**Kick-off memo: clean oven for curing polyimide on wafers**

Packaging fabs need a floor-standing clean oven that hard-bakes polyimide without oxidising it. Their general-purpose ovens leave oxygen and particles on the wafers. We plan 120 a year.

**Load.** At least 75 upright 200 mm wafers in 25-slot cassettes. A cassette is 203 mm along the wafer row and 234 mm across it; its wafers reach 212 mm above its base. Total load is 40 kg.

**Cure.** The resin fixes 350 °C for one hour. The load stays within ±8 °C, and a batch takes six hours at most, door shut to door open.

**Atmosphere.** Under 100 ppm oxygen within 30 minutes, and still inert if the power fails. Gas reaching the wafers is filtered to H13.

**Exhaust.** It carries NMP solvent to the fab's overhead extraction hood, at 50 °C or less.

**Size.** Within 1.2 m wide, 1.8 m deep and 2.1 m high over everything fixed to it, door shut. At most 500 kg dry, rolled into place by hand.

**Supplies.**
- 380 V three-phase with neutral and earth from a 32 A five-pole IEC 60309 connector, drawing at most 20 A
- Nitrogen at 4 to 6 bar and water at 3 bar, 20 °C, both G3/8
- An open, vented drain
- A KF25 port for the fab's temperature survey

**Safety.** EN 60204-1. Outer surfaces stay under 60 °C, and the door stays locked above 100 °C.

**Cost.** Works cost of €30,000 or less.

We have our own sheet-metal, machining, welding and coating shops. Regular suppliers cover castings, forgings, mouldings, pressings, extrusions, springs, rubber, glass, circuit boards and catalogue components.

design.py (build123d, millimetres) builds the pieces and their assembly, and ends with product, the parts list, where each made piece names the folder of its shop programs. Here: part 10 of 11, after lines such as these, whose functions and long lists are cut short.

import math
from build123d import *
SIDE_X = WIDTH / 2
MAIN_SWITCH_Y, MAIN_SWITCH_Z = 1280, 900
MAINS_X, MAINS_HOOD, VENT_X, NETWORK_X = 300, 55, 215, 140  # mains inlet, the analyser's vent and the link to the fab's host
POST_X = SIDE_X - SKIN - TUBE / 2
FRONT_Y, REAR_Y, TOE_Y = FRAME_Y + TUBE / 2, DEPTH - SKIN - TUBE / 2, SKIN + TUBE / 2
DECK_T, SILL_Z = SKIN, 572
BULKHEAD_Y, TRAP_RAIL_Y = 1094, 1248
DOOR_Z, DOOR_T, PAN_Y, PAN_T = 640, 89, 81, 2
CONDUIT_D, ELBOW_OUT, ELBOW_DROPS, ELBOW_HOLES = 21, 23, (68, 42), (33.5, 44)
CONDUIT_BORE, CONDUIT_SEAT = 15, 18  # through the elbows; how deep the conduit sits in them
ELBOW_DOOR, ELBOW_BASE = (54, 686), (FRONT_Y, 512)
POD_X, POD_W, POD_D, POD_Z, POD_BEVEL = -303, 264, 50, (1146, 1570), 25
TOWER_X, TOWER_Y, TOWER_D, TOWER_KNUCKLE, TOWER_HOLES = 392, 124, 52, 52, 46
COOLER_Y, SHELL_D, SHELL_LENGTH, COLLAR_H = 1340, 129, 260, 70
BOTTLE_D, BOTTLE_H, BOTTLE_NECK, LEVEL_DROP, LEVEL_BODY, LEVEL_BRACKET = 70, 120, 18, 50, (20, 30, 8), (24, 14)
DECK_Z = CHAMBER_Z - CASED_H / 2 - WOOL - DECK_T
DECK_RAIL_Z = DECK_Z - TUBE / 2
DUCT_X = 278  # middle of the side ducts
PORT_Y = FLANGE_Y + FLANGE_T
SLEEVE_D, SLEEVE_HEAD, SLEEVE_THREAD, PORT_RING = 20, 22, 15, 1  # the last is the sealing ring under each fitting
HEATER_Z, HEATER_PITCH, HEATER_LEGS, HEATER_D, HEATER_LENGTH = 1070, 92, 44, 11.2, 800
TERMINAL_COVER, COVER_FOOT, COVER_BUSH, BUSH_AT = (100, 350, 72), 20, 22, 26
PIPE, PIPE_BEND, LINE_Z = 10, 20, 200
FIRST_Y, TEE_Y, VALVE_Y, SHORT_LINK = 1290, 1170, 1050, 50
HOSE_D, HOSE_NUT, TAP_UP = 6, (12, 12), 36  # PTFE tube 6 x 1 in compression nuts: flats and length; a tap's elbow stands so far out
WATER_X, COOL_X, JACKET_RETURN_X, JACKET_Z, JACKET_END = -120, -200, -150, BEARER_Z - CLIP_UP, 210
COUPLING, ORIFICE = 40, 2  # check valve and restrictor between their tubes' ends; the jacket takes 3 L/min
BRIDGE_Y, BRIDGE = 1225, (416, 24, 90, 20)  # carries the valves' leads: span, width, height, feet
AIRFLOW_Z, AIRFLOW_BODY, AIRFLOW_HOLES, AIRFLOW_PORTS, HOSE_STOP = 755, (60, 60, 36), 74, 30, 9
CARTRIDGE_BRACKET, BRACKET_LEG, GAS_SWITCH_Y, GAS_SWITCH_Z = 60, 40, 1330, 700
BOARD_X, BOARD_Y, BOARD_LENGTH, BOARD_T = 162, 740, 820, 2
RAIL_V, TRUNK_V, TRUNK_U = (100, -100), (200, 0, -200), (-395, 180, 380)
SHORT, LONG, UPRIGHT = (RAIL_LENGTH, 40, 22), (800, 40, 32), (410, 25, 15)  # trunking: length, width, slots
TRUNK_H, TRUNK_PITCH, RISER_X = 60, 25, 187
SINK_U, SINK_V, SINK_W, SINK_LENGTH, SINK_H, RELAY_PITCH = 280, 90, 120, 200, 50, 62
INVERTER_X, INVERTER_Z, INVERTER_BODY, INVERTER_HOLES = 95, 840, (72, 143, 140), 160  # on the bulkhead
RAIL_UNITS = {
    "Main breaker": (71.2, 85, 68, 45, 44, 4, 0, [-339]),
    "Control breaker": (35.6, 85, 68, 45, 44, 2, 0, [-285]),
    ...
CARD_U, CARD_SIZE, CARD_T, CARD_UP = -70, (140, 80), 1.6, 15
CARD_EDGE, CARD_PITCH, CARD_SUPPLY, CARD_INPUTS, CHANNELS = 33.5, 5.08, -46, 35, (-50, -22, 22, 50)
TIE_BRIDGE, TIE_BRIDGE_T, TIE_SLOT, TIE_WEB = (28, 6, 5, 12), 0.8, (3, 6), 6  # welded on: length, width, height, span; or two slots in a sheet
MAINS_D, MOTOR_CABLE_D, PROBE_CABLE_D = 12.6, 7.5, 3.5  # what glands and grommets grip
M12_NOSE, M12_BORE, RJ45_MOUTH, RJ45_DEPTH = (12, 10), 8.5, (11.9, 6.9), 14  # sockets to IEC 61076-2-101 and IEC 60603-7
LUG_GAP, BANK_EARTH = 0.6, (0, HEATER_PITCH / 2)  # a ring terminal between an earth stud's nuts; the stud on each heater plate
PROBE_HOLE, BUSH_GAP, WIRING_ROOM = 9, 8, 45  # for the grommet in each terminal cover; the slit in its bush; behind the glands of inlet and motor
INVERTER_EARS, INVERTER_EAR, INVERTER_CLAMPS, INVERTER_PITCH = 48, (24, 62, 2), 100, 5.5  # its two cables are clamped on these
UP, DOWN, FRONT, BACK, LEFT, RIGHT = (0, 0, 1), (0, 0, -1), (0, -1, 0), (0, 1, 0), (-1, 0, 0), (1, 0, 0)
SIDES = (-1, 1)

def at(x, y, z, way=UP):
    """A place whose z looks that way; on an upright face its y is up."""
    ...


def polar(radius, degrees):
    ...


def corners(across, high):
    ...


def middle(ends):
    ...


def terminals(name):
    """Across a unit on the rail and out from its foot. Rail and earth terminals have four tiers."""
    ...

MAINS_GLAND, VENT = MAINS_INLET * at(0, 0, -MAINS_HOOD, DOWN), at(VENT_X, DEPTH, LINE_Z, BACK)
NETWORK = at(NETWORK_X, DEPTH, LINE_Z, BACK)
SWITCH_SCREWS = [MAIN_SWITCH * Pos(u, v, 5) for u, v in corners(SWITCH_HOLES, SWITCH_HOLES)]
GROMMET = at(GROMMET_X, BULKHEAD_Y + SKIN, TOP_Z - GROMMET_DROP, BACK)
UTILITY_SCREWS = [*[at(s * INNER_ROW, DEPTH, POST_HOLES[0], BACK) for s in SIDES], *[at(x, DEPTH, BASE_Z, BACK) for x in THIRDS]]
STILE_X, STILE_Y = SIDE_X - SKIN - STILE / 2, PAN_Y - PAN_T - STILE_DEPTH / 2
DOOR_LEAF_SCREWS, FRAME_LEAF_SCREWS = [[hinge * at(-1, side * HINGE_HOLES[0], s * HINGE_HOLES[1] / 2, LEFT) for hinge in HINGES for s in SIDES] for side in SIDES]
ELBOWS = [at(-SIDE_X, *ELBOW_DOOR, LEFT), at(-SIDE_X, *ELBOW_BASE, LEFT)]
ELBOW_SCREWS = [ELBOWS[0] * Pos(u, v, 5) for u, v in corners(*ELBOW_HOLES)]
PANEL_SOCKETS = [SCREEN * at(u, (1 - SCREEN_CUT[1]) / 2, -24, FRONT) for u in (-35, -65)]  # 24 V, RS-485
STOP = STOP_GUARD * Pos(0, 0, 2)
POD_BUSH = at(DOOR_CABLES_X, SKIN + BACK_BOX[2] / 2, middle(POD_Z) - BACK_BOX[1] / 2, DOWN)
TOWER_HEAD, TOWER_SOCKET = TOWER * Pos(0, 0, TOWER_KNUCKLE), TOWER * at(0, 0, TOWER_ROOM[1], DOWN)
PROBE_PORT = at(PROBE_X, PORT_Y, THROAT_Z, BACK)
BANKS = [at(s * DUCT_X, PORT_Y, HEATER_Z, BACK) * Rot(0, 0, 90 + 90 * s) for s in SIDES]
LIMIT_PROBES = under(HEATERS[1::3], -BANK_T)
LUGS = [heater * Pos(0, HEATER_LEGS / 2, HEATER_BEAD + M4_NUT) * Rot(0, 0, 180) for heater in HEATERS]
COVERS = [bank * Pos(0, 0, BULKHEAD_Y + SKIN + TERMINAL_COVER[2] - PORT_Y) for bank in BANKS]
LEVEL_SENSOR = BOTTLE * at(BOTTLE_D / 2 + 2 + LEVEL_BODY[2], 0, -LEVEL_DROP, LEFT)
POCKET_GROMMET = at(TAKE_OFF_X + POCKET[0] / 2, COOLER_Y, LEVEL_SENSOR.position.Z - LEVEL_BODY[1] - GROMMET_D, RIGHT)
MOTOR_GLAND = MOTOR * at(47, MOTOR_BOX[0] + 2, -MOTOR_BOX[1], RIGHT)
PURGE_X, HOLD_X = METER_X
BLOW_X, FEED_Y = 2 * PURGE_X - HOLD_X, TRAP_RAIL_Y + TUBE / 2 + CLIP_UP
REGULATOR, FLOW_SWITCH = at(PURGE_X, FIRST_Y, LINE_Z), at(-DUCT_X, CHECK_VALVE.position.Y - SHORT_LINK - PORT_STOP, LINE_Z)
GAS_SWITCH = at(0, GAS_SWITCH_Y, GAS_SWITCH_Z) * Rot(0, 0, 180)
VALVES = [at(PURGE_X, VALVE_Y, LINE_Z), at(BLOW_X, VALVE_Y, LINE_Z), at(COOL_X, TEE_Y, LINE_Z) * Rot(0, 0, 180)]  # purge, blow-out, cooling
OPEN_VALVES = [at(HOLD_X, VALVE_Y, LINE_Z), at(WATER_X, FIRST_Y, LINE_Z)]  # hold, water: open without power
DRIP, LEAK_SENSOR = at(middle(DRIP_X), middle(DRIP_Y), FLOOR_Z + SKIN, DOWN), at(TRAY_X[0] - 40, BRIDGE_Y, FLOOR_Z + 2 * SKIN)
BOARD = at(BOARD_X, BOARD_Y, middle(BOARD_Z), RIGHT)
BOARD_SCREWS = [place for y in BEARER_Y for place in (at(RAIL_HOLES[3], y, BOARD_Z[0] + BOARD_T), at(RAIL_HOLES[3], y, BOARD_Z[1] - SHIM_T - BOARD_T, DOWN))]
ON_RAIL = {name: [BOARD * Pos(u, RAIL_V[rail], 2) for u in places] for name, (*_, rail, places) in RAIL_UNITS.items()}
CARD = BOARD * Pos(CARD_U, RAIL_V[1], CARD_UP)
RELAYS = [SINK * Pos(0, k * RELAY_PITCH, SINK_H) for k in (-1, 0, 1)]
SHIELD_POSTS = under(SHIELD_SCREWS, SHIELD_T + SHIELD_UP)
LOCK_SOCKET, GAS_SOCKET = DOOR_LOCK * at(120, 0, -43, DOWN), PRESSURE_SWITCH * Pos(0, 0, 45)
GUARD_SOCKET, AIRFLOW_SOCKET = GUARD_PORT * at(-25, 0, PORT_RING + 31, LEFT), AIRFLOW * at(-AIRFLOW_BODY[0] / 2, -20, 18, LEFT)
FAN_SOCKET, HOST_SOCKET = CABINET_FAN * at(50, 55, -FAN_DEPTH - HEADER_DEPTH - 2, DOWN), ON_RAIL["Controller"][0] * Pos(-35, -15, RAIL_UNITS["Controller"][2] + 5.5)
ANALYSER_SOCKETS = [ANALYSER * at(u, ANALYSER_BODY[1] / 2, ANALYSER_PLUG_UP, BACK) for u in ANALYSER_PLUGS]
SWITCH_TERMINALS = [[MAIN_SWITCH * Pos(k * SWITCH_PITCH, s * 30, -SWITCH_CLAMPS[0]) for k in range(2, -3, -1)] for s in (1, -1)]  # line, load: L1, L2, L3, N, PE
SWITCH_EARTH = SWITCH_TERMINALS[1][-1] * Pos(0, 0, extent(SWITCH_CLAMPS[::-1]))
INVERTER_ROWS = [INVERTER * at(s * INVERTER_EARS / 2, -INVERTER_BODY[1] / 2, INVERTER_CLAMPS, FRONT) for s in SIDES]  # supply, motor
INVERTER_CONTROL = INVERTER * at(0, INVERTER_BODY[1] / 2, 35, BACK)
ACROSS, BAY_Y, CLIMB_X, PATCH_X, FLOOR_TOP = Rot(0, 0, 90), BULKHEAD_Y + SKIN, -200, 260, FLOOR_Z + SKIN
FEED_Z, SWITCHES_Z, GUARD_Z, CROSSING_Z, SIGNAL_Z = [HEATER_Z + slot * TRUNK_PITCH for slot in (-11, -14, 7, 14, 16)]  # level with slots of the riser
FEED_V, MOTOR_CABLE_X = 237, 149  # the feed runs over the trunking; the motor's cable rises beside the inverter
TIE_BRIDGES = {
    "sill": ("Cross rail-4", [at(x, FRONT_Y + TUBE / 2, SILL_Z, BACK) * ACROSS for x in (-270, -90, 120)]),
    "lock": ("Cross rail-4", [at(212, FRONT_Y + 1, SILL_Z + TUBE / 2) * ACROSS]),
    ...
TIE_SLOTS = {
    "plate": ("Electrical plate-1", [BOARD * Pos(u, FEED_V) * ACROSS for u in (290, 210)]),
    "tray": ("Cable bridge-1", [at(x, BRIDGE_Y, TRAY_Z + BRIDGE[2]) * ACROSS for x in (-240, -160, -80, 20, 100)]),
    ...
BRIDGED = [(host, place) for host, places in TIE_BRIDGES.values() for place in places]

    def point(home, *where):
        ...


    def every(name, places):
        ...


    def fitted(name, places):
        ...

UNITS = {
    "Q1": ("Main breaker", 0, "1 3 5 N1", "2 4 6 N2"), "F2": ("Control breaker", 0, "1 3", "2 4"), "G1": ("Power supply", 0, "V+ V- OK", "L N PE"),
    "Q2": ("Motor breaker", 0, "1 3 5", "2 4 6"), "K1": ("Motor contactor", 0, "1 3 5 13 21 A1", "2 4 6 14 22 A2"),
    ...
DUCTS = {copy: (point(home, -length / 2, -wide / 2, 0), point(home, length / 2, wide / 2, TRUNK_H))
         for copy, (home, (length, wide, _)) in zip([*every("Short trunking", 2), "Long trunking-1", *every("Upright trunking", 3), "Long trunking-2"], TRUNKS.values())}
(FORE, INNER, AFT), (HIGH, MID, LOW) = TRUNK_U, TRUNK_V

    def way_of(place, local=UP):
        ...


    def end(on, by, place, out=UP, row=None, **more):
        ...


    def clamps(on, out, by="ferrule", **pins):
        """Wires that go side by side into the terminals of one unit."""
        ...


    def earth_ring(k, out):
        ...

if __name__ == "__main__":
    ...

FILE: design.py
    def ties(name, *across, aside=0):
        """Cable ties on a row of bridges or slots, round a bundle that is so wide at each."""
        rows, up = (TIE_BRIDGES, TIE_BRIDGE[2]) if name in TIE_BRIDGES else (TIE_SLOTS, 0)
        host, places = rows[name]
        hosts = [f"Tie bridge-{BRIDGED.index((host, place)) + 1}" if up else host for place in places]
        return {f"{name} {k}" if len(places) > 1 else name: {"tie": copy, "at": point(place, aside, 0, up + d / 2 + 0.1), "along": way_of(place, BACK)}
                for k, (copy, place, d) in enumerate(zip(hosts, places, across * len(places)), 1)}

    def taut(holds):
        """A run from each of these ties straight to the next."""
        places = [hold["at"] for hold in holds.values()]
        return [stop for name, a, b in zip(holds, places[:1] + places, places) for stop in (math.ceil(math.dist(a, b)), name)][1:]

    def gripped(by, place, out=0, along=UP):
        return {"by": by, "at": point(place, 0, 0, out), "along": way_of(place, along)}

    def along(lane, *corners):
        """Through the trunking. A lane lies so far off the middle of the uprights and of the level ducts, and so far out from the plate."""
        return [point(BOARD, u + lane[0], v + lane[1], lane[2]) for u, v in corners]

    def up_riser(lane, x, y, z):
        """From the top of the rear upright into the riser, and up to that height."""
        return [*along(lane, (AFT, HIGH + 30 - lane[1])), [x, y, DECK_RAIL_Z], [x, y, z]]

    def tap(name, lane, u, v, *through):
        """From a terminal at u, v through the nearest slot of the duct above or below it."""
        duct = min(TRUNK_V, key=lambda duct: abs(duct - v))
        slot = FORE + TRUNK_PITCH * round((u - FORE) / TRUNK_PITCH)
        mouth = point(BOARD, slot, duct + math.copysign(SHORT[1] / 2 + 3, v - duct), min(lane[2] + 8, 44))
        return [[name, *through, mouth], [mouth, point(BOARD, slot, duct + lane[1], lane[2])]]

    def jacket_end(lane, u, v=LOW, way=FRONT):
        return {"by": "strip", "at": along(lane, (u, v))[0], "along": list(way), "fitted_in_place": True}

    def chain(net, wire, amps, *pins):
        """One wire from each terminal to the next; two that meet in a clamp share a twin ferrule."""
        return [[net, a, b, wire, amps] for a, b in zip(pins, pins[1:])]

    def stripped(kind, d, start, strip, size, *cores):
        """A cable to where its jacket ends, and its cores (net, pin, colour, amps, terminal) on from there."""
        marks = [f"{start} {pin}" for _, pin, *_ in cores]
        return [{"kind": kind, "d": d, "from": start, "to": strip, "cores": [[net.split(">")[0], pin, mark, colour, amps] for (net, pin, colour, amps, _), mark in zip(cores, marks)]},
                *[[net, f"{strip}.{mark}", terminal, f"{size} {colour}", amps] for (net, _, colour, amps, terminal), mark in zip(cores, marks)]]

    def drain(pin, terminal):
        """A screen's drain wire, in a sleeve. The units on the rails earth these terminals through their feet."""
        return "screen", pin, "black", 0, terminal

    def rail_ends(wires, lane):
        """The terminals that these wires use, as one end for each unit and slot, and the way from each into its duct."""
        groups, ends, ways = {}, {}, []
        for wire in wires:
            for side in (1, 2):
                tag, mark = wire[side].split(".")
                if tag in UNITS:
                    name, copy, *rows = UNITS[tag]
                    row = mark in rows[1].split()
                    u, z = terminals(name)[rows[row].split().index(mark)]
                    pin = ON_RAIL[name][copy] * Pos(u, (0.5 - row) * RAIL_UNITS[name][1], z)
                    groups.setdefault((tag, row, round(((BOARD.inverse() * pin).position.X - FORE) / TRUNK_PITCH)), []).append((wire, side, mark, point(pin)))
        for (tag, row, _), used in groups.items():
            name, pins = f"{tag} {min(used, key=lambda use: use[3])[2]}", {mark: pin for *_, mark, pin in used}
            ends[name] = clamps(f"{UNITS[tag][0]}-{UNITS[tag][1] + 1}", DOWN if row else UP, **pins) | {"fitted_in_place": True}
            ways += tap(name, lane, *tuple((BOARD.inverse() * Pos(*ends[name]["at"])).position)[:2])
            for wire, side, mark, _ in used:
                wire[side] = f"{name}.{mark}"
        return ends, ways

    def branched(ways, places):
        """Cuts the ways into runs, at each named stop and wherever another way ends on them. Gives the runs and the breakouts."""
        forks, runs = {tuple(stop) for way in ways for stop in (way[0], way[-1]) if not isinstance(stop, str)}, []
        for way in ways:
            stops = [stop if isinstance(stop, str) else tuple(stop) for stop in way]
            run = stops[:1]
            for a, b in zip(stops, stops[1:]):
                p, q = places.get(a, a), places.get(b, b)
                met = [fork for fork in forks - {a, b} if math.dist(p, fork) + math.dist(fork, q) < math.dist(p, q) + 1e-5]
                for stop in (*sorted(met, key=lambda fork: math.dist(p, fork)), b):
                    run.append(stop)
                    if stop in forks or stop in places:
                        runs, run = runs + [run] * (run not in runs), [stop]
        while spare := [fork for fork in sorted(forks) if 0 < sum(fork in (run[0], run[-1]) for run in runs) < 3]:  # a dead end, or a mere corner
            met = [run if run[0] == spare[0] else run[::-1] for run in runs if spare[0] in (run[0], run[-1])]
            runs = [run for run in runs if spare[0] not in (run[0], run[-1])] + [met[0][::-1] + other[1:] for other in met[1:]]
        names, breakouts = {fork: f"y{k}" for k, fork in enumerate([fork for fork in sorted(forks) if any(fork in (run[0], run[-1]) for run in runs)], 1)}, {}
        for fork, name in names.items():
            heads = [(Vector(*places.get(stop, stop)) - Vector(*fork)).normalized() for run in runs for tip, stop in (run[:2], run[:-3:-1]) if tip == fork]
            through = min(heads, key=lambda head: min(head.dot(other) for other in heads))
            breakouts[name] = {"at": list(fork), "along": [round(v, 4) + 0 for v in through]}
        return [[names.get(run[0], run[0]), *run[1:-1], names.get(run[-1], run[-1])] for run in runs], breakouts

    def duct_of(route):
        """The trunking that holds most of this route, unless it only leads from one slot to the next."""
        steps = [([p + (q - p) * (k + 0.5) / 40 for p, q in zip(a, b)], math.dist(a, b) / 40) for a, b in zip(route, route[1:]) for k in range(40)]
        held = {copy: sum(step for spot, step in steps if all(min(sides) < v < max(sides) for v, *sides in zip(spot, *box))) for copy, box in DUCTS.items()}
        copy = max(held, key=held.get)
        alike = sum(length for other, length in held.items() if other.split("-")[0] == copy.split("-")[0])
        return {"in": copy} if held[copy] > 4.5 * TRUNK_PITCH and 2 * alike > sum(step for _, step in steps) else {}

    def harness(name, after, lines, ends={}, holds={}, ways=(), free=(), lane=None, cover=None):
        """ways are dressed by hand, and their points give their length; free runs hang as cut. cover lies between ties."""
        wires, cables = [line for line in lines if isinstance(line, list)], [line for line in lines if isinstance(line, dict)]
        on_rails, taps = rail_ends(wires, lane)
        places = {stop: tuple(given["at"]) for stop, given in (ends | on_rails | holds).items()}
        runs, breakouts = branched([*ways, *taps], places)
        places |= {stop: tuple(given["at"]) for stop, given in breakouts.items()}
        dressed = [{"via": [run[0], 0, *run[1:]], "dressed": True, **duct_of([places.get(stop, stop) for stop in run]),
                    **({"cover": cover} if cover and all("tie" in holds.get(stop, ()) for stop in (run[0], run[-1])) else {})} for run in runs]
        ends = {stop: {key: v for key, v in given.items() if key != "at" or "board" not in given} for stop, given in ends.items()}
        return {"name": name, "after": after, "ends": ends | on_rails, "holds": holds | breakouts, "runs": [*dressed, *free], "wires": wires, "cables": cables}

    # Lanes in the trunking: mains near the plate, signals near the lid
    POWER_LANE, FEED_LANE, HEATER_LANE, DRIVE_LANE, FAN_LANE, EARTH_LANE = (0, 0, 13), (-5, 11, 26), (-4, -2, 24), (6, -12, 11), (0, 12, 8), (6, -13, 19)
    CONTROL_LANE, BAY_LANE, TRAY_LANE, DOOR_LANE, LOCK_LANE = (0, 0, 40), (3, -11, 44), (0, 6, 41), (-5, -11, 28), (4, 2, 27)
    PROBE_LANE, SPEED_LANE, OXYGEN_LANE = (5, -4, 31), (0, 4, 34), (-4, -13, 20)
    PHASES, POLES = (("L1", "brown"), ("L2", "black"), ("L3", "grey")), ((1, 2), (3, 4), (5, 6))
    FEED_CORES = (*PHASES, ("N", "blue"), ("PE", "green-yellow"))
    PLUS, MINUS, SIGNAL, EARTH, HOT = "0.75 mm2 blue", "0.75 mm2 white", "0.5 mm2 blue", "2.5 mm2 green-yellow", "2.5 mm2 PTFE"
    FEED_AMPS, HEATER_AMPS, MOTOR_AMPS, COIL_AMPS = 15, 11.4, 2.5, 0.33
    ON_BENCH, IN_BASE = f"Shield post-{len(SHIELD_POSTS)}", fitted("M5x16 screw", BOARD_SCREWS)[-1]

    def card_block(k, u, v):
        """A terminal block of the interface board."""
        return {f"J{k}": {"board": "Interface board-1", "ref": f"J{k}", "at": point(CARD, u, v, CARD_T + 4)}}

    def card_taps(lane, blocks):
        return [way for name, block in blocks.items() for way in tap(name, lane, *tuple((BOARD.inverse() * Pos(*block["at"])).position)[:2])]

    CARD_OUTLETS = [card_block(k, u, -CARD_EDGE) for k, u in enumerate(CHANNELS, 3)]
    CONTROL_BLOCKS = card_block(1, CARD_SUPPLY - CARD_PITCH / 2, CARD_EDGE) | card_block(2, CARD_INPUTS - 2.5 * CARD_PITCH, CARD_EDGE) | CARD_OUTLETS[0] | CARD_OUTLETS[3]
    TRAY_BLOCKS = CARD_OUTLETS[1] | CARD_OUTLETS[2]
    RELAY_U, RELAY_V, RELAY_TOP = 23, 12.7, 26  # the screws of a solid state relay

    def relay_loads(pin):
        """Its terminals 1 and 2 face the rear upright."""
        return {f"V{k}": end(f"Solid state relay-{k}", "ring M4", relay * Pos(RELAY_U, (2 * pin - 3) * RELAY_V, RELAY_TOP), RIGHT, UP) for k, relay in enumerate(RELAYS, 1)}

    def relay_taps(pin, lane):
        places = [SINK_V + k * RELAY_PITCH + (2 * pin - 3) * RELAY_V for k in (-1, 0, 1)]
        return [[f"V{k}", point(BOARD, SINK_U + 50, v, SINK_H + RELAY_TOP + 1), point(BOARD, AFT - 24, slot, 45), point(BOARD, AFT - 16, slot, lane[2] + 8), *along(lane, (AFT, slot - lane[1]))]
                for k, v in enumerate(places, 1) for slot in [TRUNK_PITCH * round(v / TRUNK_PITCH)]]

    def switch_row(k):
        return clamps("Main switch-1", (UP, DOWN)[k], **{net: point(clamp) for (net, _), clamp in zip(FEED_CORES, SWITCH_TERMINALS[k])})

    def inverter_row(k, marks):
        return clamps("Inverter-1", DOWN, **{mark: point(INVERTER_ROWS[k], (n - 1.5) * INVERTER_PITCH) for n, mark in enumerate(marks.split())})

    def feed_net(net, where):
        return net if net == "PE" else f"{net} {where}"

    def feed_amps(net):
        return {"N": 1, "PE": 0}.get(net, FEED_AMPS)

    POST_TIES, EAR_TIES = ties("post", MAINS_D), ties("inverter", 8, MOTOR_CABLE_D)
    SWITCH_WAY, FEED_WAY = switch_row(0)["at"][0], ties("feed", 11)["feed"]["at"][1]
    (SUPPLY_X, EAR_Y, _), (MOTOR_X, _, _) = [tie["at"] for tie in EAR_TIES.values()]
    mains = [
        harness("Mains inlet", fitted("M5x16 screw", UTILITY_SCREWS)[-1],
                [{"kind": "5x4 rubber cable H07RN-F", "d": MAINS_D, "from": "X0", "to": "Q0", "cores": [[feed_net(net, "mains"), net, net, colour, feed_amps(net)] for net, colour in FEED_CORES]}],
                {"X0": clamps("Mains inlet-1", FRONT, **{net: point(MAINS_GLAND, *polar(15.15, 72 * k - 18), -WIRING_ROOM) for k, (net, _) in enumerate(FEED_CORES)}), "Q0": switch_row(0)},
                {"gland": gripped("Mains gland-1", MAINS_GLAND, 18), **POST_TIES},
                free=[["X0", 58, "gland", 380, (350, MAINS_GLAND.position.Y - 85, LINE_Z + 70), *taut(POST_TIES), 310, (SWITCH_WAY, middle((REAR_Y, MAIN_SWITCH_Y)), MAIN_SWITCH_Z + 140), "Q0"]]),
        harness("Mains feed", fitted("M4x12 screw", SWITCH_SCREWS)[-1],
                [[feed_net(net, "switched"), f"Q0.{net}", pin, f"4 mm2 {colour}", feed_amps(net)] for (net, colour), pin in zip(FEED_CORES, ("Q1.1", "Q1.3", "Q1.5", "Q1.N1", "E1.1"))],
                {"Q0": switch_row(1)}, ties("feed", 11) | ties("plate", 11),
                [["Q0", (SWITCH_WAY, MAIN_SWITCH_Y, FEED_Z + 15), (390, FEED_WAY, FEED_Z + 15), "feed", (390, FEED_WAY, DECK_RAIL_Z), (232, FEED_WAY, DECK_RAIL_Z),
                  (232, FEED_WAY, BOARD.position.Z + FEED_V), point(BOARD, 325, FEED_V, 5.6), "plate 1", "plate 2", point(BOARD, INNER + FEED_LANE[0], FEED_V, 12),
                  *along(FEED_LANE, (INNER, HIGH), (FORE, HIGH))], along(FEED_LANE, (INNER, HIGH), (INNER, MID), (0, MID))], lane=FEED_LANE, cover="braid"),
        harness("Power", ON_BENCH, [
            *[wire for (net, colour), (line, load) in zip(PHASES, POLES) for wire in (
                [net, f"Q1.{load}", f"Q2.{line}", f"4 mm2 {colour}", HEATER_AMPS + MOTOR_AMPS], [net, f"Q2.{line}", f"F1.{line}", f"4 mm2 {colour}", HEATER_AMPS],
                [f"{net} motor", f"Q2.{load}", f"K1.{line}", "1.5 mm2 black", MOTOR_AMPS], [f"{net} drive", f"K1.{load}", f"X12.{load // 2}", "1.5 mm2 black", MOTOR_AMPS],
                [f"{net} fused", f"F1.{load}", f"K2.{line}", "2.5 mm2 black", HEATER_AMPS], [f"{net} heat", f"K2.{load}", f"B2.{line}", "2.5 mm2 black", HEATER_AMPS])],
            ["L1", "Q1.2", "F2.1", "4 mm2 brown", 1], ["N", "Q1.N2", "F2.3", "4 mm2 blue", 1],
            *chain("L aux", "1.5 mm2 red", 1, "G1.L", "F2.2", "X11.1"), *chain("N aux", "1.5 mm2 blue", 1, "G1.N", "F2.4", "X11.2"), ["PE", "G1.PE", "E1.2", "1.5 mm2 green-yellow", 0]],
            ways=[along(POWER_LANE, (0, HIGH), (FORE, HIGH), (FORE, MID), (INNER, MID))], lane=POWER_LANE),
        harness("Relay feed", ON_BENCH, [[f"{net} relay", f"B2.{2 * k}", f"V{k}.1", "2.5 mm2 black", HEATER_AMPS] for k, (net, _) in enumerate(PHASES, 1)],
                relay_loads(1), ways=[along(POWER_LANE, (-50, LOW), (AFT, LOW), (AFT, HIGH)), *relay_taps(1, POWER_LANE)], lane=POWER_LANE),
        harness("Inverter supply", IN_BASE,
                stripped("4x1.5 cable", 8, "T1", "strip", "1.5 mm2", *[(f"{net} drive", net, colour, MOTOR_AMPS, f"X12.{k}f") for k, (net, colour) in enumerate(PHASES, 1)],
                         ("PE", "PE", "green-yellow", 0, "E3.1f")),
                {"T1": inverter_row(0, "L1 L2 L3 PE"), "strip": jacket_end(DRIVE_LANE, 230)}, {"ear": EAR_TIES["inverter 1"]},
                [["ear", (SUPPLY_X, EAR_Y, 675), *along(DRIVE_LANE, (AFT, 280), (AFT, LOW)), "strip", *along(DRIVE_LANE, (0, LOW))]], [["T1", 49, "ear"]], DRIVE_LANE),
        harness("Motor", IN_BASE,
                [{"kind": "4x1 screened motor cable", "d": MOTOR_CABLE_D, "from": "T1", "to": "M1",
                  "cores": [*[[net, net, net + "1", colour, MOTOR_AMPS] for net, (_, colour) in zip("UVW", PHASES)], ["PE", "PE", "PE", "green-yellow", 0]]}],
                {"T1": inverter_row(1, "U V W PE"), "M1": clamps("Motor housing-1", RIGHT, "screw",
                    **{mark: point(MOTOR_GLAND, *spot, -WIRING_ROOM) for mark, spot in zip(("U1", "V1", "W1", "PE"), corners(12, 12))})},
                {"ear": EAR_TIES["inverter 2"], **ties("motor", MOTOR_CABLE_D), "gland": gripped("Motor gland-1", MOTOR_GLAND, 18)},
                free=[["T1", 49, "ear", 310, (MOTOR_X + 30, EAR_Y - 25, 650), (MOTOR_CABLE_X, BAY_Y + 20, 730), "motor 1", 172, "motor 2",
                       345, (135, 1160, 1130), (MOTOR_CABLE_X, 1260, MOTOR_GLAND.position.Z), "gland", 61, "M1"]]),  # the motor moves 5 as the chamber grows
        harness("Cabinet fan", IN_BASE,
                stripped("3x0.75 cable", 5.7, "M2", "strip", "0.75 mm2", ("L aux", "1", "brown", 0.12, "X11.1f"), ("N aux", "2", "blue", 0.12, "X11.2f"), ("PE", "3", "green-yellow", 0, "E3.2f")),
                {"M2": end("Cabinet fan-1", "pluggable 5.08 3", FAN_SOCKET, row=RIGHT), "strip": jacket_end(FAN_LANE, 200)}, ties("fan", 5.7),
                [["fan", *along(FAN_LANE, (BOARD_LENGTH / 2 - 8, LOW - 6), (300, LOW)), "strip", *along(FAN_LANE, (0, LOW))]],
                [["fan", 400, (175, 1190, 550), (205, 1245, 590), (240, 1290, 530), "M2"]], FAN_LANE)]

    def in_cover(k):
        """From the lugs and the earth stud of one bank to the bush in its cover."""
        bank, gather = BANKS[k], [point(BANKS[k], -30, 0, BUSH_AT), point(BANKS[k], -46, 0, BUSH_AT)]
        return [*[[f"R{j + 1}", point(LUGS[j], 30, 0, 2.2), *gather] for j in range(3 * k, 3 * k + 3)],
                [f"bank {k + 1}", point(bank, -24, BANK_EARTH[1], 11), point(bank, -30, BANK_EARTH[1], BUSH_AT), *gather]]

    HEATER_X, HEATER_Y, CROSSING_TIES = 178, 1118, ties("crossing", 6.2)
    ON_BAY = CROSSING_TIES["crossing 1"]["at"][1]
    heaters = harness("Heaters", IN_BASE, [  # nickel-plated wire, for 260 C
        *[[f"{PHASES[j % 3][0]} heaters", f"V{j % 3 + 1}.2", f"R{j + 1}.1", f"{HOT} {PHASES[j % 3][1]}", HEATER_AMPS / 2] for j in range(len(LUGS))],
        *[["PE", f"E3.{k + 2}f", f"bank {k}.1", f"{HOT} green-yellow", 0] for k in (1, 2)]],
        {**relay_loads(2), **{f"R{j + 1}": end(f"Cold pin-{2 * j + 2}", "ring M4", lug * Pos(18, 0, 2.2), RIGHT, drawn=f"Ring lug-{j + 1}") for j, lug in enumerate(LUGS)},
         **{f"bank {k + 1}": earth_ring(11 + k, way_of(bank, LEFT)) for k, bank in enumerate(BANKS)}}, CROSSING_TIES,
        [[*along(HEATER_LANE, (0, LOW), (AFT, LOW)), *up_riser(HEATER_LANE, HEATER_X, HEATER_Y, CROSSING_Z), (160, HEATER_Y, CROSSING_Z), (140, ON_BAY, CROSSING_Z), "crossing 1", "crossing 2",
          (CLIMB_X, ON_BAY, CROSSING_Z), "crossing 3", (CLIMB_X, ON_BAY, HEATER_Z + 55), (CLIMB_X, PORT_Y + BUSH_AT, HEATER_Z), in_cover(0)[0][-1]],
         [(HEATER_X, HEATER_Y, HEATER_Z - 20), (HEATER_X, HEATER_Y, HEATER_Z), (212, PORT_Y + BUSH_AT, HEATER_Z), in_cover(1)[0][-1]],
         *in_cover(0), *in_cover(1), *relay_taps(2, HEATER_LANE)], lane=HEATER_LANE)

    RELAY_INPUTS = {f"V{k}": clamps(f"Solid state relay-{k}", FRONT, "fork M3", **{str(pin): point(relay, -RELAY_U, s * RELAY_V, RELAY_TOP) for pin, s in zip((3, 4), SIDES)}) | {"row": list(RIGHT)}
                    for k, relay in enumerate(RELAYS, 1)}
    BY_RELAYS = [point(BOARD, SINK_U - 70, v, SINK_H + RELAY_TOP + 1) for v in (MID, *[SINK_V + k * RELAY_PITCH for k in (-1, 0, 1)])]
    USERS = (("A1.L+", "A1.M", 0.5), ("A2.L+", "A2.M", 0.1), ("K3.A1", "K3.A2", 0.15), ("B2.A1", "B2.A2", 0.1), ("X1.1", "X1.2", 0.25))
    control = harness("Control", ON_BENCH, [
        ["+24V", "G1.V+", "XP.1", "1.5 mm2 blue", 4.2], ["0V", "G1.V-", "XM.1", "1.5 mm2 white", 4.2], ["0V>PE", "XM.18", "E1.3", "1.5 mm2 green-yellow", 0],
        *[wire for k, (plus, minus, amps) in enumerate(USERS, 10) for wire in (["+24V", f"XP.{k}", plus, PLUS, amps], ["0V", f"XM.{k}", minus, MINUS, amps])],
        ["+24V>VIN", "XP.15", "J1.1", PLUS, 1.9], ["0V>GND", "XM.15", "J1.2", MINUS, 1.4], ["+24V", "XP.2", "B1.L+", PLUS, 0.1], ["0V", "XM.2", "B1.M", MINUS, 0.1],
        ["+24V", "XP.3", "B3.1", PLUS, 0.85], ["0V", "XM.3", "B3.2", MINUS, 0.85], ["+24V", "XP.16", "K4.C", PLUS, 2 * COIL_AMPS], ["0V", "XM.16", "K4.M", MINUS, 0.04],
        ["+24V", "XP.17", "X5.1", PLUS, 0.25], ["+24V", "XP.18", "X7.1", PLUS, 0.01], ["+24V", "XP.4", "B2.11", PLUS, 0.01],
        ["0V", "XM.17", "X4.4", MINUS, 0.13], ["0V", "XM.4", "X7.4", MINUS, COIL_AMPS], ["0V", "XM.5", "X10.4", MINUS, COIL_AMPS],
        ["0V", "XM.6", "K1.A2", MINUS, 0.15], ["0V", "XM.7", "K2.A2", MINUS, 0.25], *chain("0V", MINUS, 0.04, "XM.8", "V1.4", "V2.4", "V3.4"),
        # Outputs; the board's fuse guards their common
        ["+24V", "J2.6", "A1.1L", PLUS, 0.5], *[[net, f"A1.Q{k}", f"J2.{5 - k}", SIGNAL, 0.03] for k, net in enumerate(("PURGE", "HOLD", "COOL", "LOCK", "ALARM"))],
        ["BLOW", "A1.Q5", "K4.IN1", SIGNAL, 0.02], *[[net, f"A1.Q{5 + k}", f"X4.{k}", SIGNAL, 0.045] for k, net in enumerate(("GREEN", "AMBER", "RED"), 1)],
        *chain("HEAT", SIGNAL, 0.04, "A1.Q9", "V1.3", "V2.3", "V3.3"), ["BLOWER", "A1.Q10", "K3.33", SIGNAL, 0.15], ["K1 coil", "K3.34", "K1.A1", SIGNAL, 0.15],
        ["PURGE_OUT", "J3.1", "K3.23", SIGNAL, COIL_AMPS], ["purge valve", "K3.24", "X10.1", SIGNAL, COIL_AMPS], ["GND", "J3.2", "X10.2", MINUS, COIL_AMPS],
        ["LOCK_OUT", "J6.1", "X1.3", SIGNAL, COIL_AMPS], ["GND", "J6.2", "X1.4", MINUS, COIL_AMPS],
        ["blow-out valve", "K4.14", "X10.3", SIGNAL, COIL_AMPS], ["water valve", "K4.22", "X7.3", SIGNAL, COIL_AMPS],
        # Emergency stop, door, and the reset
        *[[net, a, b, SIGNAL, 0.05] for net, a, b in (
            ("S11", "K3.S11", "X2.1"), ("stop 1", "X2.2", "X3.1"), ("S12", "X3.2", "K3.S12"), ("S21", "K3.S21", "X2.3"), ("stop 2", "X2.4", "X3.3"), ("S22", "X3.4", "K3.S22"),
            ("RESET", "A1.Q11", "K1.22"), ("K1 open", "K1.21", "K2.21"), ("K2 open", "K2.22", "K3.S34"))],
        # What lets the heater contactor close
        *[[net, a, b, SIGNAL, 0.25] for net, a, b in (
            ("water flows", "X5.2", "X6.1"), ("gas flows", "X6.2", "X5.3"), ("pressure low", "X5.4", "B3.3"), ("oxygen low", "B3.4", "K3.13"), ("safe", "K3.14", "B1.11"),
            ("under limit", "B1.14", "K1.13"), ("blower on", "K1.14", "X6.3"), ("air flows", "X6.4", "K2.A1"))],
        # Inputs; the two electronic sensors hang on the controller's short-circuit-proof supply
        *[[net, pin, f"A1.I{k}", SIGNAL, 0.01] for k, (net, pin) in enumerate((
            ("water flows", "X5.2"), ("gas flows", "X6.2"), ("pressure low", "X5.4"), ("air flows", "X6.4"), ("gas pressure", "X7.2"), ("dry", "X8.3"), ("bottle full", "X9.3"),
            ("K3 on", "K3.Y32"), ("limit tripped", "B1.AL"), ("heater fault", "B2.14")))],
        ["dry", "X8.3", "K4.IN2", SIGNAL, 0.02], *chain("sensor 24V", SIGNAL, 0.06, "A1.S+", "X8.1", "X9.1"), *chain("sensor 0V", "0.5 mm2 white", 0.04, "A1.SM", "X8.2", "X9.2")],
        {**CONTROL_BLOCKS, **RELAY_INPUTS, "B3": end("Oxygen analyser-1", "pluggable 5.08 4", ANALYSER_SOCKETS[0], row=RIGHT)},
        ways=[along(CONTROL_LANE, (-40, LOW), (FORE, LOW), (FORE, MID), (INNER, MID), (INNER, HIGH), (FORE, HIGH)), along(CONTROL_LANE, (INNER, MID), (INNER, LOW), (-30, LOW)),
              *card_taps(CONTROL_LANE, CONTROL_BLOCKS), [*along(CONTROL_LANE, (INNER, MID), (SINK_U - 75, MID)), *BY_RELAYS], *[[name, fork] for name, fork in zip(RELAY_INPUTS, BY_RELAYS[1:])],
              ["B3", point(ANALYSER_SOCKETS[0], 0, 0, 45), *along(CONTROL_LANE, (INNER, -TRUNK_PITCH))]], lane=CONTROL_LANE)

    def two_core(start, first, second, amps, strip="strips", pins="12"):
        return stripped("2x0.5 cable", 5, start, strip, "0.5 mm2", *[(net, pin, colour, amps, terminal) for (net, terminal), pin, colour in zip((first, second), pins, ("brown", "blue"))])

    def sensor(start, net, terminal):
        return stripped("3x0.25 cable", 4, start, "strips", "0.25 mm2", ("sensor 24V", "1", "brown", 0.02, f"{terminal}.1f"), ("sensor 0V", "3", "blue", 0.02, f"{terminal}.2f"),
                        (net, "4", "black", 0.03, f"{terminal}.3f"))

    def m12(on, socket, poles=4, **more):
        return end(on, f"M12 {poles}", socket * Pos(0, 0, M12_NOSE[1]), **more)

    TRAY_TIES = ties("tray", 9, 10, 11.4, 14.4, 16.7)
    COILS = dict(zip(("Y1", "Y3", "Y4", "Y2", "Y5"), zip([*every("Valve coil", VALVES), *every("Open valve coil", OPEN_VALVES)], [valve * Pos(0, 29, 51) for valve in (*VALVES, *OPEN_VALVES)])))

    def to_bridge(k, x, *start):
        """From a unit on the tray, over the valves, and onto the cable bridge at x, before its tie k."""
        return [*start, (x, BRIDGE_Y, TRAY_TIES[f"tray {k}"]["at"][2]), f"tray {k}"]

    def from_coil(tag, k, x):
        return to_bridge(k, x, tag, point(COILS[tag][1], 0, 0, 40))

    GAS_PLUG_X, LEVEL_Z = GAS_SOCKET.position.X - 75, POCKET_GROMMET.position.Z
    tray_loom = harness("Valve tray", IN_BASE, [
        *two_core("Y1", ("purge valve", "X10.1f"), ("GND", "X10.2f"), COIL_AMPS), *two_core("Y2", ("HOLD_OUT", "J4.1"), ("GND", "J4.2"), COIL_AMPS),
        *two_core("Y3", ("blow-out valve", "X10.3f"), ("0V", "X10.4f"), COIL_AMPS), *two_core("Y4", ("COOL_OUT", "J5.1"), ("GND", "J5.2"), COIL_AMPS),
        *two_core("Y5", ("water valve", "X7.3f"), ("0V", "X7.4f"), COIL_AMPS), *two_core("S3", ("+24V", "X5.1f"), ("water flows", "X5.2f"), 0.25),
        *two_core("S7", ("+24V", "X7.1f"), ("gas pressure", "X7.2f"), 0.01, pins="14"), *sensor("B4", "dry", "X8")],
        {**{tag: end(coil, "mould", plug) for tag, (coil, plug) in COILS.items()}, "S3": end("Flow switch-1", "lead", FLOW_SWITCH * Pos(0, 0, 45)), "S7": m12("Pressure switch-1", GAS_SOCKET),
         "B4": end("Leak sensor-1", "lead", LEAK_SENSOR * Pos(0, 0, 14)), "strips": jacket_end(TRAY_LANE, 170), **TRAY_BLOCKS}, TRAY_TIES,
        [[*TRAY_TIES, (BOARD_X + TRAY_LANE[2], BRIDGE_Y, TRAY_TIES["tray 5"]["at"][2]), *along(TRAY_LANE, (BRIDGE_Y - BOARD_Y - 20, LOW)), "strips", *along(TRAY_LANE, (-120, LOW))],
         to_bridge(1, LEAK_SENSOR.position.X, "B4"), to_bridge(1, -DUCT_X, "S3", point(FLOW_SWITCH, 0, 0, 85)), from_coil("Y4", 2, COOL_X), from_coil("Y5", 3, WATER_X),
         from_coil("Y3", 4, BLOW_X), from_coil("Y1", 5, PURGE_X + 10), from_coil("Y2", 5, PURGE_X + 20),
         to_bridge(4, -45, "S7", (GAS_PLUG_X, FIRST_Y, GAS_SOCKET.position.Z), (GAS_PLUG_X, FIRST_Y, 285)),
         *card_taps(TRAY_LANE, TRAY_BLOCKS)], lane=TRAY_LANE, cover="ties")

    LEVEL_TIES, LEVEL_LANE = dict([*ties("tray", 4, aside=10).items()][3:]), (0, 6, 52)
    _, BY_TRAY, ON_BRIDGE = LEVEL_TIES["tray 4"]["at"]
    level_lead = harness("Level sensor", IN_BASE, sensor("B5", "bottle full", "X9"),  # threaded through the pocket's grommet before it gets its ferrules
        {"B5": end("Level sensor-1", "lead", LEVEL_SENSOR * Pos(0, -LEVEL_BODY[1] / 2, LEVEL_BODY[2] / 2), FRONT), "strips": jacket_end(LEVEL_LANE, 120)}, LEVEL_TIES,
        [["B5", (LEVEL_SENSOR.position.X - LEVEL_BODY[2] / 2, COOLER_Y, LEVEL_Z), (-30, COOLER_Y, LEVEL_Z), (-15, COOLER_Y, 300), (-15, BY_TRAY, ON_BRIDGE), *LEVEL_TIES,
          (BOARD_X + LEVEL_LANE[2], BY_TRAY, ON_BRIDGE), *along(LEVEL_LANE, (BRIDGE_Y - BOARD_Y - 20, LOW)), "strips", *along(LEVEL_LANE, (0, LOW))]], lane=LEVEL_LANE)

    BAY_X, BAY_WAY, RAIL_TIES = 197, 1123, ties("top rail", 5.8)
    UNDER_RAIL, ON_TRAP, TOWER_TIE = RAIL_TIES["top rail 1"]["at"][2], DECK_Z + 2.6, ties("top", 5.8, aside=2)

    def into_riser(x, y, z, *start):
        """Through the slot at that height, and down into the bundle."""
        return [*start, (x, y, z + 1), (x, y, z - 22)]

    bay_loom = harness("Rear bay", IN_BASE, [
        *stripped("4x0.5 cable", 5.8, "P1", "strips", "0.5 mm2", *[(net, str(k), colour, amps, f"X4.{k}f") for k, (net, colour, amps) in enumerate(
            (("GREEN", "green", 0.045), ("AMBER", "yellow", 0.045), ("RED", "brown", 0.045), ("0V", "white", 0.13)), 1)]),
        *two_core("S4", ("water flows", "X6.1f"), ("gas flows", "X6.2f"), 0.25), *two_core("S5", ("gas flows", "X5.3f"), ("pressure low", "X5.4f"), 0.25),
        *two_core("S6", ("blower on", "X6.3f"), ("air flows", "X6.4f"), 0.25, pins="14")],
        {"P1": end("Tower foot-1", "pluggable 3.81 4", TOWER_SOCKET, row=RIGHT, fitted_in_place=True), "S4": end("Gas flow switch-1", "lead", GAS_SWITCH * Pos(-8, 18, COUPLING / 2), LEFT),
         "S5": m12("Chamber pressure switch-1", GUARD_SOCKET), "S6": m12("Airflow switch-1", AIRFLOW_SOCKET), "strips": jacket_end(BAY_LANE, 200)},
        RAIL_TIES | TOWER_TIE | {"trap rail": {"tie": "Trap rail-1", "at": [150, TRAP_RAIL_Y, ON_TRAP], "along": list(RIGHT)}},
        [[*RAIL_TIES, (POST_X, 985, UNDER_RAIL), *[point(GROMMET, 0, 0, z) for z in (-55, 40)], (345, BAY_Y + 40, 1535), (310, *TOWER_TIE["top"]["at"][1:]), "top", (240, *TOWER_TIE["top"]["at"][1:]),
          *up_riser(BAY_LANE, BAY_X, BAY_WAY, TOWER_TIE["top"]["at"][2])[::-1], *along(BAY_LANE, (AFT, LOW)), "strips", *along(BAY_LANE, (0, LOW))],
         *[into_riser(BAY_X, BAY_WAY, z, tag, point(socket, 0, 0, 80), (x, y, z + 1), (165, y, z + 1))
           for tag, socket, x, y, z in (("S6", AIRFLOW_SOCKET, 100, BAY_WAY - 6, SWITCHES_Z), ("S5", GUARD_SOCKET, 110, BAY_WAY, GUARD_Z))],
         into_riser(BAY_X, BAY_WAY, SWITCHES_Z + TRUNK_PITCH, "S4", (60, GAS_SWITCH_Y - 18, GAS_SWITCH_Z + COUPLING / 2), (110, TRAP_RAIL_Y, ON_TRAP), "trap rail", (235, TRAP_RAIL_Y, ON_TRAP),
                    (235, BAY_WAY, SWITCHES_Z + TRUNK_PITCH + 1))],
        [["P1", 250, (TOWER_X, TOWER_Y, 1550), (415, 150, 1520), "top rail 1"]], BAY_LANE)

    def thermocouple(name, after, tag, head, terminals, k, way, onward, holds={}, free=()):
        """Each probe comes with its lead, which is cut to length at the terminals. The three lie side by side."""
        lane, x = (PROBE_LANE[0], PROBE_LANE[1], PROBE_LANE[2] + 4 * k), PROBE_WAY[0] + 4 * k
        *bends, strip, last = onward
        cores = (f"{tag}+", "1", "green", 0, f"{terminals}+"), (f"{tag}-", "2", "white", 0, f"{terminals}-"), drain("3", f"{terminals}S")
        return harness(name, after, stripped("2x0.22 screened thermocouple cable K, PFA", PROBE_CABLE_D, tag, "strip", "0.22 mm2 PTFE", *cores), {tag: head, "strip": jacket_end(lane, *strip)}, holds,
                       [[*way, *up_riser(lane, x, PROBE_WAY[1], way[-1][2])[::-1], *along(lane, (AFT, LOW), *bends), "strip", *along(lane, last)]], free, lane)

    def limiter_probe(k, holds, way, *loop):
        """Its lead is threaded through the cover, which lifts off on the loop."""
        tag = f"B{6 + k}"
        return thermocouple(f"Limiter probe {k}", f"@cover {k}", tag, end(f"Limiter probe-{k}", "lead", LIMIT_PROBES[k - 1] * Pos(0, 0, 24)), f"B1.T{k}", 2 * k - 3, way,
                            [(INNER, LOW), (INNER, MID), (60, MID), (-30, MID)],
                            holds=holds | {"grommet": gripped(f"Probe grommet-{k}", COVERS[k - 1])}, free=[[tag, 29, "grommet", *loop, way[0]]])

    PROBE_WAY, LEFT_TIES, LIMITER_TIE = (188, 1134), ties("left probe", PROBE_CABLE_D), ties("limiter", PROBE_CABLE_D)
    (_, BY_PROBE, LIMITER_Z), CONTROL_Z = LIMITER_TIE["limiter"]["at"], HEATER_Z + 12 * TRUNK_PITCH + 1
    probes = [
        thermocouple("Control probe", IN_BASE, "B6", end("Temperature probe-1", "lead", PROBE_PORT * Pos(0, 0, PORT_RING + 45)), "A2.T", 0,
                     ["B6", point(PROBE_PORT, 0, 0, 90), (135, PORT_Y + 90, CONTROL_Z), (135, PROBE_WAY[1], CONTROL_Z)], [(-215, LOW), (-300, LOW)]),
        limiter_probe(1, LEFT_TIES, ["left probe 1", (CLIMB_X - 40, BY_PROBE, SIGNAL_Z), "left probe 2", (115, BY_PROBE, SIGNAL_Z), (150, PROBE_WAY[1], SIGNAL_Z + 1)], 380, (-255, 1225, 1130),
                      (-235, 1170, 1270)),
        limiter_probe(2, LIMITER_TIE, ["limiter", (232, BY_PROBE, LIMITER_Z)], 420, (310, 1230, 1130), (345, 1160, 1260), (310, 1105, 1295))]

    SPEED_WAY = (193, 1112)

    signals = [
        harness("Inverter control", IN_BASE,
                stripped("3x0.25 screened cable", 4.6, "T1", "strip", "0.25 mm2", ("SPEED", "1", "green", 0.01, "A2.AO"), ("analogue 0V", "2", "white", 0.02, "A2.AM"),
                         ("RUN", "3", "brown", 0.01, "A1.Q12"),
                         drain("4", "A2.AS")),
                {"T1": end("Inverter-1", "pluggable 3.81 4", INVERTER_CONTROL, row=RIGHT), "strip": jacket_end(SPEED_LANE, -205)}, {},
                [["T1", (INVERTER_X, INVERTER_CONTROL.position.Y, HEATER_Z - 4 * TRUNK_PITCH + 1), *up_riser(SPEED_LANE, *SPEED_WAY, HEATER_Z - 4 * TRUNK_PITCH + 1)[::-1],
                  *along(SPEED_LANE, (AFT, LOW)), "strip",
                  *along(SPEED_LANE, (-330, LOW))]], lane=SPEED_LANE),
        harness("Oxygen signal", ON_BENCH, stripped("2x0.25 screened cable", 4.4, "B3", "strip", "0.25 mm2", ("O2+", "1", "brown", 0.02, "A2.I+"), ("O2-", "2", "white", 0.02, "A2.I-"),
                                                    drain("3", "A2.IS")),
                {"B3": end("Oxygen analyser-1", "pluggable 5.08 3", ANALYSER_SOCKETS[1], row=RIGHT), "strip": jacket_end(OXYGEN_LANE, -195)}, {},
                [["B3", point(ANALYSER_SOCKETS[1], 0, 0, 47), *along(OXYGEN_LANE, (INNER, -10), (INNER, LOW)), "strip", *along(OXYGEN_LANE, (-300, LOW))]], lane=OXYGEN_LANE),
        harness("Network", fitted("M5x16 screw", UTILITY_SCREWS)[-1], [{"kind": "Cat6 patch lead, screened", "d": 5.5, "from": "A1", "to": "X13"}],
                {"A1": end("Controller-1", "RJ45", HOST_SOCKET, row=RIGHT), "X13": end("Network socket-1", "RJ45", NETWORK * at(0, 0, -32, DOWN), row=RIGHT)}, ties("patch", 5.5),
                [["A1", point(HOST_SOCKET, 0, 0, 60), (PATCH_X + 20, HOST_SOCKET.position.Y + 10, FLOOR_TOP + 2.85), (PATCH_X, 445, FLOOR_TOP + 2.85), *ties("patch", 5.5)]],
                [["patch 4", 300, (190, 1280, 210), "X13"]])]

    # The door's loom is tied in before the wool and threaded through its elbow. When the door hangs, it goes on through the conduit into the base and gets its ferrules there.
    SILL_TIES, STILE_TIES, BOX_TIE = ties("sill", 8.8), ties("stile", 8.8), ties("box", 8.8)
    ON_SILL, IN_BOX, HUNG = SILL_TIES["sill 1"]["at"][1], BOX_TIE["box"]["at"], {"after": fitted("M6x25 screw", DOOR_LEAF_SCREWS)[-1]}
    STOP_BLOCKS = {name: clamps("Emergency stop contacts-1", way, **{f"{k}{pin}": point(STOP, s * 5, way[2] * 19, -39) for k, s in enumerate(SIDES, 1)}) for name, pin,
                   way in (("S1 1", 1, UP), ("S1 2", 2, DOWN))}
    IN_POD, FLEX, DOOR_EARTH = (POD_X - 35, 22, 1275), "0.5 mm2 silicone", earth_ring(2, UP)
    door_loom = harness("Door", fitted("M4x12 screw", ELBOW_SCREWS)[-1], [
        ["+24V", "P2.1", "X1.1f", f"{FLEX} blue", 0.25], ["0V", "P2.2", "X1.2f", f"{FLEX} white", 0.25], ["PE", "door.1", "E1.1f", "2.5 mm2 silicone green-yellow", 0],
        *[[net, pin, f"X2.{k}f", f"{FLEX} blue", 0.05] for k, (net, pin) in enumerate((("S11", "S1 1.11"), ("stop 1", "S1 2.12"), ("S21", "S1 1.21"), ("stop 2", "S1 2.22")), 1)],
        *stripped("3x0.14 screened robot cable, twisted", 4, "P2 data", "strip", "0.14 mm2", ("RS-485 A", "1", "green", 0.05, "A1.A"),
                  ("RS-485 B", "2", "yellow", 0.05, "A1.B"), ("RS-485 0V", "3", "white", 0.01, "A1.SG"), drain("4", "A1.FE"))],
        {"P2": end("Touch panel-1", "pluggable 5.08 2", PANEL_SOCKETS[0], row=RIGHT), "P2 data": end("Touch panel-1", "pluggable 3.81 4", PANEL_SOCKETS[1], row=RIGHT),
         **STOP_BLOCKS, "door": DOOR_EARTH, "strip": jacket_end(DOOR_LANE, FORE, LOW + 45, UP)},
        {**BOX_TIE, **STILE_TIES, **SILL_TIES, "pod": {"at": list(IN_POD), "along": list(UP)},
         **{name: gripped(f"{name.capitalize()}-1", elbow * Pos(0, CONDUIT_SEAT / 2 - drop, ELBOW_OUT), along=BACK) for name, elbow, drop in zip(("door elbow", "base elbow"), ELBOWS, ELBOW_DROPS)}},
        [["box", (*IN_BOX[:2], 1272), (DOOR_EARTH["at"][0], IN_BOX[1], 1272), (*DOOR_EARTH["at"][:2], 1230), "door"],
         ["sill 3", (BOARD_X + DOOR_LANE[2], ON_SILL, SILL_Z + 15), *along(DOOR_LANE, (FORE, HIGH + 15)), "strip", *along(DOOR_LANE, (FORE, LOW), (INNER, LOW))]],
        [{"via": ["door elbow", 280, (-SIDE_X - ELBOW_OUT, 40, 490), (-SIDE_X - ELBOW_OUT, 78, 436), "base elbow"], "cover": f"conduit {CONDUIT_BORE}"},
         {"via": ["pod", 240, (-350, 22, 1355), (-390, 25, 1345), "box", 205, point(POD_BUSH), *taut(STILE_TIES)[::-1],  # the pod lifts off on the first loop
                  290, (-380, STILE_Y, 735), (-400, STILE_Y, ELBOW_DOOR[1]), point(ELBOWS[0], 0, 0, 8), "door elbow"], "cover": "braid"},
         {"via": ["base elbow", 265, point(ELBOWS[1], 0, 0, 8), point(ELBOWS[1], 0, 0, -60), (-340, 150, 540), *taut(SILL_TIES)], "cover": "braid"},
         ["pod", 115, (POD_X - 35, 0, 1225), "P2"], ["pod", 165, (POD_X - 50, 5, 1205), (POD_X - 65, -22, 1215), "P2 data"], ["pod", 85, (POD_X - 15, 10, 1235), "S1 1"],
         ["pod", 155, (POD_X - 30, 15, 1195), (POD_X - 25, -12, 1172), "S1 2"]], DOOR_LANE)
    for stop in (door_loom["ends"] | door_loom["holds"]).values():
        if stop["at"][1] > PAN_Y and {"by", "tie"} & set(stop):
            stop.update(HUNG)

    LOCK_TIE = ties("lock", 6)["lock"]
    lock_lead = harness("Door lock", IN_BASE,
        stripped("6x0.25 cable", 6, "S2", "strip", "0.25 mm2", ("stop 1", "1", "white", 0.05, "X3.1f"), ("S12", "2", "brown", 0.05, "X3.2f"), ("stop 2", "3", "green", 0.05, "X3.3f"),
                 ("S22", "4", "yellow", 0.05, "X3.4f"), ("LOCK_OUT", "7", "blue", COIL_AMPS, "X1.3f"), ("GND", "8", "red", COIL_AMPS, "X1.4f")),
        {"S2": m12("Door lock-1", LOCK_SOCKET, 8, exit=list(LEFT)), "strip": jacket_end(LOCK_LANE, 10)}, {"lock": LOCK_TIE},
        [["lock", (BOARD_X + 12, *LOCK_TIE["at"][1:]), *along(LOCK_LANE, (FORE - 60, HIGH + 4), (FORE, HIGH + 4), (FORE, LOW)), "strip", *along(LOCK_LANE, (INNER, LOW))]],
        [["S2", 108, "lock"]], LOCK_LANE)

    # Each panel's lead is long enough to lift the panel off and undo the nut.
    EARTH_WAY, ON_FLOOR, FRONT_LANE, APRON_LANE = (177, 1138), FLOOR_TOP + 2, (6, 10, 19), (6, 10, 23)
    ROOF_TIE, BELOW_LOOM = ties("top", 3.7, aside=-3), ties("sill", 3.7, aside=-6.5)
    BY_SILL = BELOW_LOOM["sill 1"]["at"][1:]
    earths = [
        harness("Right panel earth", fitted("M4x12 screw", SWITCH_SCREWS)[-1], [["PE", "Q0.1", "right.1", EARTH, 0]],
                {"Q0": end("Main switch-1", "ferrule", SWITCH_EARTH, FRONT), "right": earth_ring(3, DOWN)}, free=[["Q0", 150, (435, 1230, 825), "right"]]),
        harness("Rear earth", IN_BASE, [["PE", pin, f"{name}.1", EARTH, 0] for name,
                                        pin in zip(("floor", "hatch", "utilities", "rear", "bulkhead", "roof"), ("E1.2f", "E1.3f", "E1.4f", "E2.1f", "E2.2f", "E2.3f"))],
                {"floor": earth_ring(1, FRONT), "hatch": earth_ring(10, DOWN), "utilities": earth_ring(4, DOWN), "rear": earth_ring(9, LEFT), "bulkhead": earth_ring(5, DOWN), "roof": earth_ring(8, FRONT)},
                ties("rear earth", 7.6, 6.2) | ROOF_TIE,
                [[*along(EARTH_LANE, (0, LOW), (415, LOW)), (330, 1160, 175), (385, 1175, ON_FLOOR + 2), "rear earth 1", "rear earth 2"], [along(EARTH_LANE, (415, LOW))[0], (MAINS_X, 1165, 165), "floor"],
                 [*along(EARTH_LANE, (AFT - 15, LOW), (AFT, LOW)), *up_riser(EARTH_LANE, *EARTH_WAY, ROOF_TIE["top"]["at"][2]), (240, *ROOF_TIE["top"]["at"][1:]), "top"],
                 [(*EARTH_WAY, CROSSING_Z + 10), (*EARTH_WAY, CROSSING_Z + TRUNK_PITCH), (240, BAY_Y + 6, CROSSING_Z + TRUNK_PITCH), "bulkhead"]],
                [["rear earth 1", 420, (395, 1290, 240), (400, 1170, 300), "hatch"], ["rear earth 2", 190, (345, 1385, 170), "utilities"], ["rear earth 2", 380, (345, 1370, 240), (300, 1365, 345), "rear"],
                 ["top", 300, (375, 1150, 1470), (390, 1125, 1570), "roof"]], EARTH_LANE),
        harness("Left panel earth", IN_BASE, [["PE", "E2.1", "left.1", EARTH, 0]], {"left": earth_ring(6, DOWN)}, ties("left earth", 3.7),
                [[*along(FRONT_LANE, (INNER, MID), (FORE, MID), (FORE, LOW - 10)), (BOARD_X + FRONT_LANE[2], 300, LINE_Z + 6), (BOARD_X, 300, ON_FLOOR), *ties("left earth", 3.7)]],
                [["left earth 3", 320, (-330, 370, 170), (-400, 350, 175), "left"]], FRONT_LANE),
        harness("Apron earth", IN_BASE, [["PE", "E2.2", "apron.1", EARTH, 0]], {"apron": earth_ring(7, BACK)}, BELOW_LOOM | ties("toe", 3.7),
                [[*along(APRON_LANE, (INNER, MID), (FORE, MID), (FORE, HIGH - 10)), (BOARD_X + APRON_LANE[2], *BY_SILL), *[*BELOW_LOOM][::-1], (-MAINS_X, 156, SILL_Z - 3),
                  (-MAINS_X, 156, SILL_Z - 27), "toe"]],
                [["toe", 260, (-MAINS_X + 50, 50, 520), (-MAINS_X + 40, 75, 590), "apron"]], APRON_LANE)]

    def hose(start, finish):
        return {"kind": "PTFE hose", "d": HOSE_D, "from": start, "to": finish}

    def hose_nut(on, fitting, up):
        """The mouth of the nut on an elbow or tee."""
        return end(on, "fitting", fitting * Pos(0, HOSE_STOP + HOSE_NUT[1], up), BACK)

    HOSE_TIES, BEARER_TIES = ties("hoses", 10.2), ties("bearer 1", 10.2) | ties("bearer 2", 10.2)
